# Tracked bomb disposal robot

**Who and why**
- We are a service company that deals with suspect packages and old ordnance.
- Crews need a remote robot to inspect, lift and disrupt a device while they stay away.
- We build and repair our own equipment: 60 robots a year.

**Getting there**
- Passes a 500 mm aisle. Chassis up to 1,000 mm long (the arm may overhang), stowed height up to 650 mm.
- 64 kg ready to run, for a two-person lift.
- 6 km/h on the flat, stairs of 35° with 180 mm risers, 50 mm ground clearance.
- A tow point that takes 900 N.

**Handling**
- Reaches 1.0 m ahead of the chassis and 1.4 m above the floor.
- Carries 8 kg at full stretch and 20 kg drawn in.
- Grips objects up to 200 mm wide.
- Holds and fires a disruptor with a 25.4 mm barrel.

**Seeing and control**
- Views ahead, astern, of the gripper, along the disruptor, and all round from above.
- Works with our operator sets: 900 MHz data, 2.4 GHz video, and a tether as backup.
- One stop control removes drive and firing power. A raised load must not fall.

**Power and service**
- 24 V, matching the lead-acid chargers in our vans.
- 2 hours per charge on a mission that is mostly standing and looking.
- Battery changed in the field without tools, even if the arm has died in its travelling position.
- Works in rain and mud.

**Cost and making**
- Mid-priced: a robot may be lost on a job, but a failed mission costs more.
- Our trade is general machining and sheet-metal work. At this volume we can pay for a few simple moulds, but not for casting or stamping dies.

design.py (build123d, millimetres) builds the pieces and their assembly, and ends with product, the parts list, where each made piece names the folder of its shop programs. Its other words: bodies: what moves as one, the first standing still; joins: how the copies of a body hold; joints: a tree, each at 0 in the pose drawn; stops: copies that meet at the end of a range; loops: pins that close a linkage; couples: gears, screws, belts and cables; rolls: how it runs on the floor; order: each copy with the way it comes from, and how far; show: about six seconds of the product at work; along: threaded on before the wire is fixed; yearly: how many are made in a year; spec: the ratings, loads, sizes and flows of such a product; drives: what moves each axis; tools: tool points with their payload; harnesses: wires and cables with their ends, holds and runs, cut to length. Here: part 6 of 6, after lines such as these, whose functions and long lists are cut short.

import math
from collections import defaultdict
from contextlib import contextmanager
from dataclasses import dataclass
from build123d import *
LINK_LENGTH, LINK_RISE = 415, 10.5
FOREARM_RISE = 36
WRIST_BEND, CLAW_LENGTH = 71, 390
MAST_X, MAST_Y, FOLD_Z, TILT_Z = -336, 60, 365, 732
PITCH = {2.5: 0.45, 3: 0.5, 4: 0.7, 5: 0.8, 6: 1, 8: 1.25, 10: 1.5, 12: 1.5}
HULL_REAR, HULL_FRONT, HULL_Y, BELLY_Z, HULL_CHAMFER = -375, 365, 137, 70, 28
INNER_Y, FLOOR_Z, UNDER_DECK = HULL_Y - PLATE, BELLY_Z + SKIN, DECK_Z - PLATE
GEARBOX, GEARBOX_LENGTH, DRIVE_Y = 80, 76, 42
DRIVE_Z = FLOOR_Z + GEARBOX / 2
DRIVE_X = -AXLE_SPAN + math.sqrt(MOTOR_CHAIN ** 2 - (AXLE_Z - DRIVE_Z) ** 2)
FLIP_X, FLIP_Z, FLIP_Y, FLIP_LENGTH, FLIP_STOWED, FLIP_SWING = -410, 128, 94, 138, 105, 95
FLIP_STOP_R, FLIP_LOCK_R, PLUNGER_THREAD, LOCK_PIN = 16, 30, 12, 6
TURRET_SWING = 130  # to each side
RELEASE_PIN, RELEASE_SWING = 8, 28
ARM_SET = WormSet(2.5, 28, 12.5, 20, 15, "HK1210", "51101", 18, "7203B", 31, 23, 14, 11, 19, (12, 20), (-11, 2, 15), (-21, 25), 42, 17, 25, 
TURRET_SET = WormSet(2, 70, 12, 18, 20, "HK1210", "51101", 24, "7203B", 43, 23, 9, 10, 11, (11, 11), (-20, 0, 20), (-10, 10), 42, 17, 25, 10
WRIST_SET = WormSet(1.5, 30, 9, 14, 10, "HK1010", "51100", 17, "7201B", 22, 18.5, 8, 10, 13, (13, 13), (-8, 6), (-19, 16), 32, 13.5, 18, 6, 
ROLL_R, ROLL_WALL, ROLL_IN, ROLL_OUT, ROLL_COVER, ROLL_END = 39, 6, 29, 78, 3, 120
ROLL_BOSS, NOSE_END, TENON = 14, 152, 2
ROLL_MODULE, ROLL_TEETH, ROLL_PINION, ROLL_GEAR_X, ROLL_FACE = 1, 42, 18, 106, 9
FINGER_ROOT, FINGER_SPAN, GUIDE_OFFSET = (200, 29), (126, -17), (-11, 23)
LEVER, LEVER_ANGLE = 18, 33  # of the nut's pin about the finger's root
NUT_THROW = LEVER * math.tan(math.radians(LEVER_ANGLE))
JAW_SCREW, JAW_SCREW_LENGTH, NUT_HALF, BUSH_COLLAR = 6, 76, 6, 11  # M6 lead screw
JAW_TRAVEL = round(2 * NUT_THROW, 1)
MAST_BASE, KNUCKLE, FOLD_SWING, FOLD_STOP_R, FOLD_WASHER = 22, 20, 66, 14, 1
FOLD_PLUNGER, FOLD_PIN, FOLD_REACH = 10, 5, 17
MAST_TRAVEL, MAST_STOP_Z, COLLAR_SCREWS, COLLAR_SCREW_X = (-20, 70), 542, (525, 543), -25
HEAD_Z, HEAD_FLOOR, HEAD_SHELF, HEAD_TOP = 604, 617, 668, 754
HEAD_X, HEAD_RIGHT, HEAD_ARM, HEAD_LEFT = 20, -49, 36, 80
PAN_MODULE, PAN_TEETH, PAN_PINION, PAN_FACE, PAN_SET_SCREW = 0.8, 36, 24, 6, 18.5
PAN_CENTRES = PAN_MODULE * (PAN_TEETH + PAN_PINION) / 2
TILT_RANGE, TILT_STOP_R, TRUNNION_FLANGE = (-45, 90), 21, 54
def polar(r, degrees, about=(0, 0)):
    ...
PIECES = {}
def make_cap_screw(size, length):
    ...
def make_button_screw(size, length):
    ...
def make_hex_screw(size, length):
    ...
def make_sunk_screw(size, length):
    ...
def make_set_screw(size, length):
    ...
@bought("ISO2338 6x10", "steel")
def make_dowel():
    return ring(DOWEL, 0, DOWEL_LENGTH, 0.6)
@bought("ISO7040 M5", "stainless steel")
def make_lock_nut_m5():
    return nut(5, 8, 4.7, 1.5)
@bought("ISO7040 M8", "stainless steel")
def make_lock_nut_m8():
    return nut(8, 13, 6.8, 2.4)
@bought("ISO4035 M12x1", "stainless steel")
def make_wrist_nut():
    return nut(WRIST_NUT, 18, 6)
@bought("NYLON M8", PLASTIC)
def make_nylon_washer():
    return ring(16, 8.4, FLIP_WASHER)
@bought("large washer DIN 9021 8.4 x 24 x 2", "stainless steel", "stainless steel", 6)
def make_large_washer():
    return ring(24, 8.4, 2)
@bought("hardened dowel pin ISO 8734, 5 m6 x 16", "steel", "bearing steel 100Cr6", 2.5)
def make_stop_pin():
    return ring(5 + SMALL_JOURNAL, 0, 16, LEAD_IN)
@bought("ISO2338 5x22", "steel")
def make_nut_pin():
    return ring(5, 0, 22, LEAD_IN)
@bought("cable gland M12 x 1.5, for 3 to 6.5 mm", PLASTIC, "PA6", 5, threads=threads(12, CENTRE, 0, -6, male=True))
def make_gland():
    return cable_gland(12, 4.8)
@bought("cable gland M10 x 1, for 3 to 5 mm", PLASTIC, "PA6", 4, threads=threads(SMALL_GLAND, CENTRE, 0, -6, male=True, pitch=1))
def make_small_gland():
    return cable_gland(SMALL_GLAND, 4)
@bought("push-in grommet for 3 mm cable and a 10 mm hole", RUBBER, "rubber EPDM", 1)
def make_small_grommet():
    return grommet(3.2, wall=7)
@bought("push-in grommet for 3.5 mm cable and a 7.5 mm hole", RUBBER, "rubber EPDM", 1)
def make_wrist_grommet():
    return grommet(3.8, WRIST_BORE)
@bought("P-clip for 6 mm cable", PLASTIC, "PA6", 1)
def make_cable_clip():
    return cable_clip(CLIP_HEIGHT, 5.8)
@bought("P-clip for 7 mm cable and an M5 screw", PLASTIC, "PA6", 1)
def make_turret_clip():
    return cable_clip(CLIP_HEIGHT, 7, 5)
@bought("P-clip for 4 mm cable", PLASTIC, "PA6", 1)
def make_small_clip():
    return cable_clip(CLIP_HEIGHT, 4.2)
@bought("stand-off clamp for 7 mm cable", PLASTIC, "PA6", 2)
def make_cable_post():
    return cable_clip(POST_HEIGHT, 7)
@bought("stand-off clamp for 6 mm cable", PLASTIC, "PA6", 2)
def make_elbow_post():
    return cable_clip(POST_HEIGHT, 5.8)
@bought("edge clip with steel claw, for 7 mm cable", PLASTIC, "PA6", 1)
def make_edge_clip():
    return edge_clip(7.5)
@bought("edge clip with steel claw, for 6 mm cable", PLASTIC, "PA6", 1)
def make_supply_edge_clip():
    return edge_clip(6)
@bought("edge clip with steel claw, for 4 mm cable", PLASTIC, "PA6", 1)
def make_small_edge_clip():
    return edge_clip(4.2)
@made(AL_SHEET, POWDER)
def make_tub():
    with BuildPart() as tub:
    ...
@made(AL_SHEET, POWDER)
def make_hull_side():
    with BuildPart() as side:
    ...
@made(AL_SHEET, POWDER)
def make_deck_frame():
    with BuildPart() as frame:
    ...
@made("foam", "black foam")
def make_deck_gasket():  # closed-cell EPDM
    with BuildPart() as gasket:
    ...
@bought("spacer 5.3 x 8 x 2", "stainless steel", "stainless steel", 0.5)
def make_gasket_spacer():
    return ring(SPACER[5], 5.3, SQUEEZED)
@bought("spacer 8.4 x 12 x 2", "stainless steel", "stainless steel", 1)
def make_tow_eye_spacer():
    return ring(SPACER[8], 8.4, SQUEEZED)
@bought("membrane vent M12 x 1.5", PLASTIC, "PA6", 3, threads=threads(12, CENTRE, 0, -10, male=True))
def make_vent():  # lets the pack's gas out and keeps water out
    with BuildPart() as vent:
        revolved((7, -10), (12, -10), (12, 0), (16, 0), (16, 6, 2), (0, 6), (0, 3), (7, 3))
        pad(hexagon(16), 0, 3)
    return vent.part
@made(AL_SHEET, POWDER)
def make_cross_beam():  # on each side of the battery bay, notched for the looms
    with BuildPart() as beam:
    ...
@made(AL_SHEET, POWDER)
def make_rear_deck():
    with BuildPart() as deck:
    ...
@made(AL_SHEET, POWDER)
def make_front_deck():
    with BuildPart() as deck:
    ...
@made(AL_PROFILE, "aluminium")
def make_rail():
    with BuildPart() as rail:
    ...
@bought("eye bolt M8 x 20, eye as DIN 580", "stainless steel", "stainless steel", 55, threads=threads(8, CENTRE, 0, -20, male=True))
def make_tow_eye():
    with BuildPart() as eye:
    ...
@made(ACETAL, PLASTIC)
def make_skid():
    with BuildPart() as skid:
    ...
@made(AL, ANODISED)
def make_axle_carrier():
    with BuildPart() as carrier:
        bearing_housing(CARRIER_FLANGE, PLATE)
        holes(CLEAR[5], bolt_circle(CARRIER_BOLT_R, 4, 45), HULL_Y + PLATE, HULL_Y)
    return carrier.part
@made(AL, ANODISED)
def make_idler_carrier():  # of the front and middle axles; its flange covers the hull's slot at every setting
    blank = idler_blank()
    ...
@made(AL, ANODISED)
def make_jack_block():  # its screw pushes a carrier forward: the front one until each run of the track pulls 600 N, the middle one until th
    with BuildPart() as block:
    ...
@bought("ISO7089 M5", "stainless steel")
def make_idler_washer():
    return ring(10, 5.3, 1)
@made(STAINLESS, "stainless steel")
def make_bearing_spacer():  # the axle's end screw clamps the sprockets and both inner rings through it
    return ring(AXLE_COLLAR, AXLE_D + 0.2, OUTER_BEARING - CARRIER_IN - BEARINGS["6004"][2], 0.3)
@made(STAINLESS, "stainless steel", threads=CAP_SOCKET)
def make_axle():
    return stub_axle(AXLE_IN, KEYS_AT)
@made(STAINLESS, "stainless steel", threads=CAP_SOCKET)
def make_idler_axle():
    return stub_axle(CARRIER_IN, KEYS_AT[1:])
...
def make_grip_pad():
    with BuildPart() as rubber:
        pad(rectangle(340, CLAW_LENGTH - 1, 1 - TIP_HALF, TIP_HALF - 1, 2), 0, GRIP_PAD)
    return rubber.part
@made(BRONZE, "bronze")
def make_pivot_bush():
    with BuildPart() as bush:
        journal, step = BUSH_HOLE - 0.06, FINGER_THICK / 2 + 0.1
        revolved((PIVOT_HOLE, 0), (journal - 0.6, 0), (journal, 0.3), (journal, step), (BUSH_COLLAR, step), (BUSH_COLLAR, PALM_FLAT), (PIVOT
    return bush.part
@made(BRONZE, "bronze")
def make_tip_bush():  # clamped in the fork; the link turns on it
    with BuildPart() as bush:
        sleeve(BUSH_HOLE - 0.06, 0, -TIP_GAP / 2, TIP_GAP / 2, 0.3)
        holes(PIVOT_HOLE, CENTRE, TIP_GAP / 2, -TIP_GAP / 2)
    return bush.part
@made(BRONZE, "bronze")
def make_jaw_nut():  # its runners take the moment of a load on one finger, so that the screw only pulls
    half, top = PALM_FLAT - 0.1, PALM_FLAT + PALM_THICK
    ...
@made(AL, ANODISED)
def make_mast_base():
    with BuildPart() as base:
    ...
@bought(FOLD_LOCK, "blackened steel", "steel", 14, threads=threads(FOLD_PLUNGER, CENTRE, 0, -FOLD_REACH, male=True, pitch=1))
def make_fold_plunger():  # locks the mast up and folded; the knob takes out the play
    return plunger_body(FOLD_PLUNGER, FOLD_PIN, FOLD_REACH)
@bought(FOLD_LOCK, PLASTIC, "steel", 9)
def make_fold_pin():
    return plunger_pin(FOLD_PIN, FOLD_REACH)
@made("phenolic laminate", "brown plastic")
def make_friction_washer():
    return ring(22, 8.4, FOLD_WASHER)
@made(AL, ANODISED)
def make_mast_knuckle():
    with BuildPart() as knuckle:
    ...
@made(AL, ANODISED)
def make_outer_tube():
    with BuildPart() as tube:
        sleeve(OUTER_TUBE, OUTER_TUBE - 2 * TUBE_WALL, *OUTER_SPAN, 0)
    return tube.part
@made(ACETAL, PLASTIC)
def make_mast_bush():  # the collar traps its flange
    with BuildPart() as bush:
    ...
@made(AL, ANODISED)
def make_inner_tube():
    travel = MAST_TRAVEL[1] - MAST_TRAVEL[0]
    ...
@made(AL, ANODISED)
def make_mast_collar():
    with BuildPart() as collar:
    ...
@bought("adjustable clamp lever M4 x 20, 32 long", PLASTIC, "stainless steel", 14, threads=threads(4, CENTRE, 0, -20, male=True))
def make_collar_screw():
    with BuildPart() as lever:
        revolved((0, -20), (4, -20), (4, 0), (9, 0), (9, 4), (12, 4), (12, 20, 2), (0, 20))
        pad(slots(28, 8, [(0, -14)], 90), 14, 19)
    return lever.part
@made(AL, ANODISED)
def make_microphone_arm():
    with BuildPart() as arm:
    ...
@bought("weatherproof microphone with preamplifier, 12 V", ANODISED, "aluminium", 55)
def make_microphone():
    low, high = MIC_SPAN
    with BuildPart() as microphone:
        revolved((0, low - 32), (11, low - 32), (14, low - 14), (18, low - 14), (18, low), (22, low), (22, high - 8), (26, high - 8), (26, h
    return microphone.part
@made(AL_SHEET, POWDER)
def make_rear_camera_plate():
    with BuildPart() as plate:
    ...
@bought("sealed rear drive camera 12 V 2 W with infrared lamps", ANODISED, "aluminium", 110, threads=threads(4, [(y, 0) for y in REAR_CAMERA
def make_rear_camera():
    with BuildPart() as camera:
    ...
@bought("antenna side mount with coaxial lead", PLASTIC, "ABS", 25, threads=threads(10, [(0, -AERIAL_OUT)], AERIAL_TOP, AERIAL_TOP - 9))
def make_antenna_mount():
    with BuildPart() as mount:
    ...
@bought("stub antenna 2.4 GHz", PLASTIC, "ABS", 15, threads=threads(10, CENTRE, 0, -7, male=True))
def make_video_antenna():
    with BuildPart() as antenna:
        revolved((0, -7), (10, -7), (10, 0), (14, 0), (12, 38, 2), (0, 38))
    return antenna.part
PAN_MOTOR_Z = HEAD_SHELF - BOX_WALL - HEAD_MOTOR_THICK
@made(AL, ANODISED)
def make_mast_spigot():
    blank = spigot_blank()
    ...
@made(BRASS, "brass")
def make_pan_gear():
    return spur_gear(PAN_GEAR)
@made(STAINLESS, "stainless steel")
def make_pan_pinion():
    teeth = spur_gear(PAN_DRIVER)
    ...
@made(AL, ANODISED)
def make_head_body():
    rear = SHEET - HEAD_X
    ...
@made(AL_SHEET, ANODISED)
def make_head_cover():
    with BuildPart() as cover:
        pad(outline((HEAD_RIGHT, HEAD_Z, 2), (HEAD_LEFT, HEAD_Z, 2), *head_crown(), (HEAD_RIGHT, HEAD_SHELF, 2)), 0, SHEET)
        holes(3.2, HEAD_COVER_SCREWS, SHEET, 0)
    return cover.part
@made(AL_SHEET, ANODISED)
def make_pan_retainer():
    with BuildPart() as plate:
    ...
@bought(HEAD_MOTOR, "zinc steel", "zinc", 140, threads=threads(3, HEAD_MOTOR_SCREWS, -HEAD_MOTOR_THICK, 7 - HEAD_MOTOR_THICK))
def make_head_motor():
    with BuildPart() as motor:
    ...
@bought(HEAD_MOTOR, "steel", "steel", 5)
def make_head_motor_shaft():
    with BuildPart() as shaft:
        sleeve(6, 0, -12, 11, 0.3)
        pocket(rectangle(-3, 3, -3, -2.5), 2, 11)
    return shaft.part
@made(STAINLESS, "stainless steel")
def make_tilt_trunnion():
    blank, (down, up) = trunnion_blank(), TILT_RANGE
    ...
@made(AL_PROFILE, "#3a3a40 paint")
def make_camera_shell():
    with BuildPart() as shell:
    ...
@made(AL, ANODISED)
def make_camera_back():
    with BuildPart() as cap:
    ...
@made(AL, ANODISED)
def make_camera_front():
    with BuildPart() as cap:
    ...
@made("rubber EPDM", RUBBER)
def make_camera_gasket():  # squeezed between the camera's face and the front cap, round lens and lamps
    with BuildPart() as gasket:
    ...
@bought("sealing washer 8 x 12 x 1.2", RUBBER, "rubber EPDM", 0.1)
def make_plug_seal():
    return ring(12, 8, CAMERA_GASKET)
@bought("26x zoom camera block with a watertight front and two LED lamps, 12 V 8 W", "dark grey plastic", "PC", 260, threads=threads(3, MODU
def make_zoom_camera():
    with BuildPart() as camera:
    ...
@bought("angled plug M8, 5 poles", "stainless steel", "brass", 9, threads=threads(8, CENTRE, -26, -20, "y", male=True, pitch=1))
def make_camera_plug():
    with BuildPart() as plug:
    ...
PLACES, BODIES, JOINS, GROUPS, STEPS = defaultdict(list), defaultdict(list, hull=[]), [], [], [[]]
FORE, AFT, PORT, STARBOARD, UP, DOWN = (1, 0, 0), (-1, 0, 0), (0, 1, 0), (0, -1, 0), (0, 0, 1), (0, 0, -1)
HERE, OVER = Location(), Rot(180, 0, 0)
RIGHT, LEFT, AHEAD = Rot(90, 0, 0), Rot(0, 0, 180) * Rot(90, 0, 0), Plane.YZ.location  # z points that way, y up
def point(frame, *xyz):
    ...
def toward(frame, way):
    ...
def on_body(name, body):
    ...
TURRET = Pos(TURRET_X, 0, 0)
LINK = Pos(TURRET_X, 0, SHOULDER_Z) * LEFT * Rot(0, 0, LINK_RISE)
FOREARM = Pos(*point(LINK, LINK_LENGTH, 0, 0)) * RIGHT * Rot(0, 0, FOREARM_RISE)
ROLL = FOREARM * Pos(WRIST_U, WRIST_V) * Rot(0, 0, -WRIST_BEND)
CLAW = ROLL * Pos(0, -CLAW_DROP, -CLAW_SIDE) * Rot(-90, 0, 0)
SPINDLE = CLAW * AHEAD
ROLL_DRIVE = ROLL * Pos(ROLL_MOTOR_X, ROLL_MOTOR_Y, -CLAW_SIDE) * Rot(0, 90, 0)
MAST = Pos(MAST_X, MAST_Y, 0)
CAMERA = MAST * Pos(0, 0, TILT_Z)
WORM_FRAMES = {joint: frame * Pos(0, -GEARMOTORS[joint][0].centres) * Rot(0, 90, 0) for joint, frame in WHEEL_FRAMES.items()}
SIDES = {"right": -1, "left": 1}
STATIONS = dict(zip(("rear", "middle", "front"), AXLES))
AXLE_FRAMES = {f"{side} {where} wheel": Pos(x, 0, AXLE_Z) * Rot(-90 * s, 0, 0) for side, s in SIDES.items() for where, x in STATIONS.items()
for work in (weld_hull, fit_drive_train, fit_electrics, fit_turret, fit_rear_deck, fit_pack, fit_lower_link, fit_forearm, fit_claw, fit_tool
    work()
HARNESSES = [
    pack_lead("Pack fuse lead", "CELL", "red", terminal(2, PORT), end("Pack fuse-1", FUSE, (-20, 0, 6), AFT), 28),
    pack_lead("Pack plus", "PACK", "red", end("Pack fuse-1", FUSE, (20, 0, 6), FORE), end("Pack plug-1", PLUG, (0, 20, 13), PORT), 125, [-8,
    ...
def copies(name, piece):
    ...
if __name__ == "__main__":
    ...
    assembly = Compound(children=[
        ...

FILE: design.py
        *copies("Button screw M4x12", make_button_screw(4, 12)),  # Button screw M4x12
        *copies("Button screw M4x6", make_button_screw(4, 6)),  # Button screw M4x6
        *copies("Button screw M4x8", make_button_screw(4, 8)),  # Button screw M4x8
        *copies("Button screw M5x16", make_button_screw(5, 16)),  # Button screw M5x16
        *copies("Button screw M5x20", make_button_screw(5, 20)),  # Button screw M5x20
        *copies("Button screw M5x35", make_button_screw(5, 35)),  # Button screw M5x35
        *copies("Button screw M5x40", make_button_screw(5, 40)),  # Button screw M5x40
        *copies("Button screw M5x8", make_button_screw(5, 8)),  # Button screw M5x8
        *copies("Button screw M6x12", make_button_screw(6, 12)),  # Button screw M6x12
        *copies("Button screw M6x16", make_button_screw(6, 16)),  # Button screw M6x16
        *copies("Button screw M8x16", make_button_screw(8, 16)),  # Button screw M8x16
        *copies("Button screw M8x25", make_button_screw(8, 25)),  # Button screw M8x25
        *copies("Cap screw M3x16", make_cap_screw(3, 16)),  # Cap screw M3x16
        *copies("Cap screw M3x25", make_cap_screw(3, 25)),  # Cap screw M3x25
        *copies("Cap screw M3x40", make_cap_screw(3, 40)),  # Cap screw M3x40
        *copies("Cap screw M3x8", make_cap_screw(3, 8)),  # Cap screw M3x8
        *copies("Cap screw M4x10", make_cap_screw(4, 10)),  # Cap screw M4x10
        *copies("Cap screw M4x12", make_cap_screw(4, 12)),  # Cap screw M4x12
        *copies("Cap screw M4x16", make_cap_screw(4, 16)),  # Cap screw M4x16
        *copies("Cap screw M4x20", make_cap_screw(4, 20)),  # Cap screw M4x20
        *copies("Cap screw M4x25", make_cap_screw(4, 25)),  # Cap screw M4x25
        *copies("Cap screw M4x30", make_cap_screw(4, 30)),  # Cap screw M4x30
        *copies("Cap screw M4x35", make_cap_screw(4, 35)),  # Cap screw M4x35
        *copies("Cap screw M4x6", make_cap_screw(4, 6)),  # Cap screw M4x6
        *copies("Cap screw M4x8", make_cap_screw(4, 8)),  # Cap screw M4x8
        *copies("Cap screw M5x12", make_cap_screw(5, 12)),  # Cap screw M5x12
        *copies("Cap screw M5x16", make_cap_screw(5, 16)),  # Cap screw M5x16
        *copies("Cap screw M5x25", make_cap_screw(5, 25)),  # Cap screw M5x25
        *copies("Cap screw M5x30", make_cap_screw(5, 30)),  # Cap screw M5x30
        *copies("Cap screw M5x40", make_cap_screw(5, 40)),  # Cap screw M5x40
        *copies("Cap screw M5x8", make_cap_screw(5, 8)),  # Cap screw M5x8
        *copies("Cap screw M6x16", make_cap_screw(6, 16)),  # Cap screw M6x16
        *copies("Cap screw M6x22", make_cap_screw(6, 22)),  # Cap screw M6x22
        *copies("Hex screw M5x16", make_hex_screw(5, 16)),  # Hex screw M5x16
        *copies("Set screw M3x4", make_set_screw(3, 4)),  # Set screw M3x4
        *copies("Set screw M4x6", make_set_screw(4, 6)),  # Set screw M4x6
        *copies("Sunk screw M3x10", make_sunk_screw(3, 10)),  # Sunk screw M3x10
        *copies("Sunk screw M3x12", make_sunk_screw(3, 12)),  # Sunk screw M3x12
        *copies("Sunk screw M3x35", make_sunk_screw(3, 35)),  # Sunk screw M3x35
        *copies("Sunk screw M3x6", make_sunk_screw(3, 6)),  # Sunk screw M3x6
        *copies("Sunk screw M3x8", make_sunk_screw(3, 8)),  # Sunk screw M3x8
        *copies("Sunk screw M4x12", make_sunk_screw(4, 12)),  # Sunk screw M4x12
        *copies("Sunk screw M4x14", make_sunk_screw(4, 14)),  # Sunk screw M4x14
        *copies("Sunk screw M5x10", make_sunk_screw(5, 10)),  # Sunk screw M5x10
        *copies("Sunk screw M5x12", make_sunk_screw(5, 12)),  # Sunk screw M5x12
        *copies("Sunk screw M5x25", make_sunk_screw(5, 25)),  # Sunk screw M5x25
        *copies("Sunk screw M5x30", make_sunk_screw(5, 30)),  # Sunk screw M5x30
        *copies("Sunk screw M6x20", make_sunk_screw(6, 20)),  # Sunk screw M6x20
        *copies("Sunk screw M6x25", make_sunk_screw(6, 25)),  # Sunk screw M6x25
    ])


# ================================================================ product
def hinge(name, on, moves, frame, span=None, **more):
    """About the frame's z."""
    return {"name": name, "type": "hinge", "on": on, "moves": moves, "at": point(frame, 0, 0, 0), "axis": toward(frame, UP), **({"range": list(span)} if span else {}), **more}


def slide(name, on, moves, frame, span, **more):
    return {**hinge(name, on, moves, frame, span, **more), "type": "slide"}


def chain_drive(side, k):
    drive, rear, middle, front = f"{side} drive", *(f"{side} {where} wheel" for where in STATIONS)
    stages = [(rear, 1, drive, 0, f"Motor chain-{k}"), (rear, 0, middle, 0, f"Axle chain-{k}")]
    chains = [{"follows": b, "drive": a, "between": [on_body("Sprocket", b)[j], on_body("Sprocket", a)[i]], "belt": belt} for a, i, b, j, belt in stages]
    # The track turns the front wheel. At 600 N a run and a wet friction of 0.3, the rear tyre alone passes the peak pull of 526 N.
    return chains + [{"follows": front, "drive": rear, "between": on_body("Tyre", front) + on_body("Tyre", rear), "belt": f"Track-{k}"}]


STOWED = {"shoulder": -LINK_RISE, "elbow": 10 - LINK_RISE - FOREARM_RISE}  # to travel, the controller also turns the wrist to WRIST_BEND, which lays the claw in line with the forearm
HANDS = {"right": CLAW * OVER, "left": CLAW}
MAST_STOP = on_body("Cap screw M4x10", "mast")[0]
LOCK_PINS = {f"{side} lock pin": k for k, side in enumerate(SIDES, 1)}

product = {
    "name": "Caliber T5 tracked bomb disposal robot",
    "yearly": 60,
    "pieces": PIECES,
    "bodies": BODIES,
    "joins": JOINS,
    "joints": [
        *[hinge(f"{side} drive", "hull", f"{side} drive", Pos(DRIVE_X, s * (DRIVE_Y + 20), DRIVE_Z) * LEFT) for side, s in SIDES.items()],
        *[hinge(body, "hull", body, Pos(*point(frame, 0, 0, HULL_Y)) * LEFT) for body, frame in AXLE_FRAMES.items()],
        # The arm's ranges are the controller's, which also keeps it off the hull, the mast and a level floor. The rated 8 kg at full reach holds within 50 degrees
        # of ahead; further round, the controller limits the shoulder's moment, which it works out from the load weighed in lifting and the joint angles, to 110 N m.
        hinge("turret", "hull", "turret", TURRET * Pos(0, 0, UNDER_DECK), (-TURRET_SWING, TURRET_SWING)),
        hinge("arm release", "turret", "shoulder shaft", LINK, (0, RELEASE_SWING), after={"release pin": RELEASE_PIN}, holds_by=["Release pin-1", "Shoulder anchor-1"]),
        slide("release pin", "turret", "release pin", PLACES["Release pin"][0], (0, RELEASE_PIN)),
        hinge("shoulder", "shoulder shaft", "lower link", LINK, (STOWED["shoulder"], STOWED["shoulder"] + 200)),
        hinge("elbow", "lower link", "forearm", FOREARM, (STOWED["elbow"], STOWED["elbow"] + 260)),
        hinge("wrist", "forearm", "roll unit", ROLL, (WRIST_BEND - 100, WRIST_BEND + 100)),
        hinge("claw roll", "roll unit", "claw", SPINDLE * Pos(0, 0, ROLL_END)),
        slide("jaws", "claw", "jaw nut", SPINDLE * Pos(0, 0, FINGER_ROOT[0] - NUT_THROW), (0, JAW_TRAVEL)),  # shut, the pads meet
        *[hinge(f"{joint.lower()} worm", on, f"{joint.lower()} worm", WORM_FRAMES[joint])
          for joint, on in (("Turret", "hull"), ("Shoulder", "lower link"), ("Elbow", "lower link"), ("Wrist", "forearm"))],
        hinge("roll pinion", "roll unit", "roll pinion", ROLL_DRIVE),
        hinge("jaw screw", "claw", "jaw screw", SPINDLE * Pos(0, 0, NOSE_END)),
        *[joint for side, hand in HANDS.items() for joint in (
            hinge(f"{side} finger", "claw", f"{side} finger", hand * Pos(*FINGER_ROOT)),
            hinge(f"{side} guide link", "claw", f"{side} guide link", hand * Pos(*GUIDE_ROOT)),
            hinge(f"{side} tip", f"{side} finger", f"{side} tip", hand * Pos(*TIP_PIVOT)))],
        hinge("mast fold", "hull", "mast", MAST * Pos(0, 0, FOLD_Z) * LEFT, (0, FOLD_SWING),
              after={**STOWED, "elbow": STOWED["elbow"] + 2, "fold pin": FOLD_PIN}, holds_by=["Fold pin-1", "Mast knuckle-1"]),
        slide("fold pin", "hull", "fold pin", PLACES["Fold pin"][0], (0, FOLD_PIN)),
        slide("mast lift", "mast", "mast top", MAST * Pos(0, 0, MAST_STOP_Z), MAST_TRAVEL, holds_by=["Mast collar-1", "Inner tube-1"]),
        hinge("pan", "mast top", "head", MAST * Pos(0, 0, HEAD_Z)),
        hinge("pan pinion", "head", "pan pinion", MAST * Pos(0, -PAN_CENTRES, PAN_MOTOR_Z)),
        hinge("tilt", "head", "camera", CAMERA * Pos(0, HEAD_ARM, 0) * RIGHT, TILT_RANGE),
        hinge("flip bar", "hull", "flip bar", Pos(FLIP_X, 0, FLIP_Z) * RIGHT, (0, FLIP_SWING), after=dict.fromkeys(LOCK_PINS, LOCK_PIN), holds_by=["Lock pin-1", "Flip lug-1"]),
        *[slide(pin, "flip bar", pin, PLACES["Lock pin"][k - 1], (0, LOCK_PIN)) for pin, k in LOCK_PINS.items()],
    ],
    "stops": [
        *[{"joint": "mast fold", "at": at, "between": ["Mast knuckle-1", "Stop pin-1"]} for at in (0, FOLD_SWING)],
        *[{"joint": "mast lift", "at": at, "between": ["Inner tube-1", MAST_STOP]} for at in MAST_TRAVEL],
        *[{"joint": "flip bar", "at": at, "between": ["Stop pin-2", "Flip lug-1"]} for at in (0, FLIP_SWING)],
        *[{"joint": pin, "at": at, "between": [f"Lock pin-{k}", f"Plunger body-{k}"]} for pin, k in LOCK_PINS.items() for at in (0, LOCK_PIN)],
        *[{"joint": "fold pin", "at": at, "between": ["Fold pin-1", "Fold plunger-1"]} for at in (0, FOLD_PIN)],
        *[{"joint": "arm release", "at": at, "between": ["Shoulder anchor-1", "Right cheek-1"]} for at in (0, RELEASE_SWING)],
        *[{"joint": "release pin", "at": at, "between": ["Release pin-1", "Release plunger-1"]} for at in (0, RELEASE_PIN)],
        *[{"joint": "tilt", "at": at, "between": ["Tilt trunnion-1", *on_body("Dowel", "head")]} for at in TILT_RANGE],
        {"joint": "jaws", "at": JAW_TRAVEL, "between": ["Jaw nut-1", "Palm plate-1"]},
    ],
    "loops": [loop for side, hand in HANDS.items() for loop in (
        {"between": [f"{side} finger", "jaw nut"], "type": "slot", "at": point(hand, FINGER_ROOT[0] - NUT_THROW, NUT_PIN_Y, 0), "axis": toward(hand, UP),
         "along": toward(hand, (*polar(1, 90 - LEVER_ANGLE), 0))},
        {"between": [f"{side} guide link", f"{side} tip"], "at": point(hand, *GUIDE_PIVOT, 0), "axis": toward(hand, UP)})],
    "couples": [
        *chain_drive("right", 1), *chain_drive("left", 2),
        {"follows": "turret worm", "drive": "turret", "ratio": -TURRET_SET.teeth, "between": ["Turret worm-1", "Turret worm wheel-1"]},
        {"follows": "shoulder worm", "drive": "shoulder", "ratio": ARM_SET.teeth, "between": ["Arm worm-1", "Arm worm wheel-1"]},
        {"follows": "elbow worm", "drive": "elbow", "ratio": ARM_SET.teeth, "between": ["Arm worm-2", "Arm worm wheel-2"]},
        {"follows": "wrist worm", "drive": "wrist", "ratio": -WRIST_SET.teeth, "between": ["Wrist worm-1", "Wrist worm wheel-1"]},
        {"follows": "roll pinion", "drive": "claw roll", "ratio": -ROLL_TEETH / ROLL_PINION, "between": ["Roll pinion-1", "Roll gear-1"]},
        {"follows": "jaw screw", "drive": "jaws", "ratio": -360 / PITCH[JAW_SCREW], "between": ["Lead screw-1", "Jaw nut-1"]},
        {"follows": "pan pinion", "drive": "pan", "ratio": PAN_TEETH / PAN_PINION, "between": ["Pan pinion-1", "Pan gear-1"]},
    ],
    # Rated torques: motor torque x gearing, with 0.72 to 0.8 for a planetary gearhead and 0.45 for a worm on bronze. Peaks are set by the current limits.
    "drives": [
        *[{"joint": f"{side} rear wheel", "by": [f"Drive motor-{k}", f"Drive shaft-{k}"], "rated": 30, "peak": 60, "speed": 960, "brake": True} for k, side in enumerate(SIDES, 1)],
        {"joint": "turret", "by": ["Turret motor-1", "Turret motor shaft-1"], "rated": 50, "peak": 100, "speed": 20, "brake": True},
        {"joint": "shoulder", "by": ["Shoulder motor-1", "Shoulder motor shaft-1"], "rated": 190, "peak": 240, "speed": 9.3, "brake": True},
        {"joint": "elbow", "by": ["Elbow motor-1", "Elbow motor shaft-1"], "rated": 128, "peak": 180, "speed": 11.6, "brake": True},
        {"joint": "wrist", "by": ["Wrist motor-1", "Wrist motor shaft-1"], "rated": 43, "peak": 80, "speed": 17.5, "brake": True},
        {"joint": "claw roll", "by": ["Roll motor-1", "Roll motor shaft-1"], "rated": 10, "peak": 15, "speed": 90},
        {"joint": "jaws", "by": ["Jaw motor-1", "Lead screw-1"], "rated": 1900, "peak": 2800, "speed": 2.6},
        {"joint": "pan", "by": ["Head motor-1", "Head motor shaft-1"], "rated": 1.3, "peak": 2.6, "speed": 48},
        {"joint": "tilt", "by": ["Head motor-2", "Head motor shaft-2"], "rated": 1, "peak": 2, "speed": 60},
    ],
    "tools": [{"on": "Roll spindle-1", "at": point(CLAW, CLAW_LENGTH - 30, 0, 0), "payload_kg": 8}],
    "rolls": {"along": list(FORE), "wheels": [[body, *on_body("Tyre", body)] for body in AXLE_FRAMES if "rear" in body]},
    "harnesses": HARNESSES,
    "order": GROUPS + STEPS[0],
    "show": [{"move": {**move, "arm release": 0}, "seconds": seconds} for move, seconds in (
        ({"roll": 300, "pan": 40}, 1),
        ({"shoulder": 103, "elbow": 30, "wrist": 45, "jaws": 22, "pan": 0, "tilt": -25}, 1.8),
        ({"jaws": 4}, 0.6),
        ({"shoulder": 80, "elbow": 75, "wrist": 40, "turret": -60, "claw roll": 180, "pan": -35, "tilt": 15}, 1.6),
        ({"shoulder": 0, "elbow": 0, "wrist": 0, "turret": 0, "claw roll": 0, "jaws": 0, "pan": 0, "tilt": 0}, 1.4))],
    "spec": {"grams": 64000, "size": [None, 438, None], "volts": 24, "run_hours": 2,
             "loads": [{"on": "Tow eye-1", "newtons": 900, "way": list(FORE)}, {"on": "Roll spindle-1", "newtons": 200, "way": list(DOWN), "at": point(CLAW, CLAW_LENGTH - 30, 0, 0)}]},
}
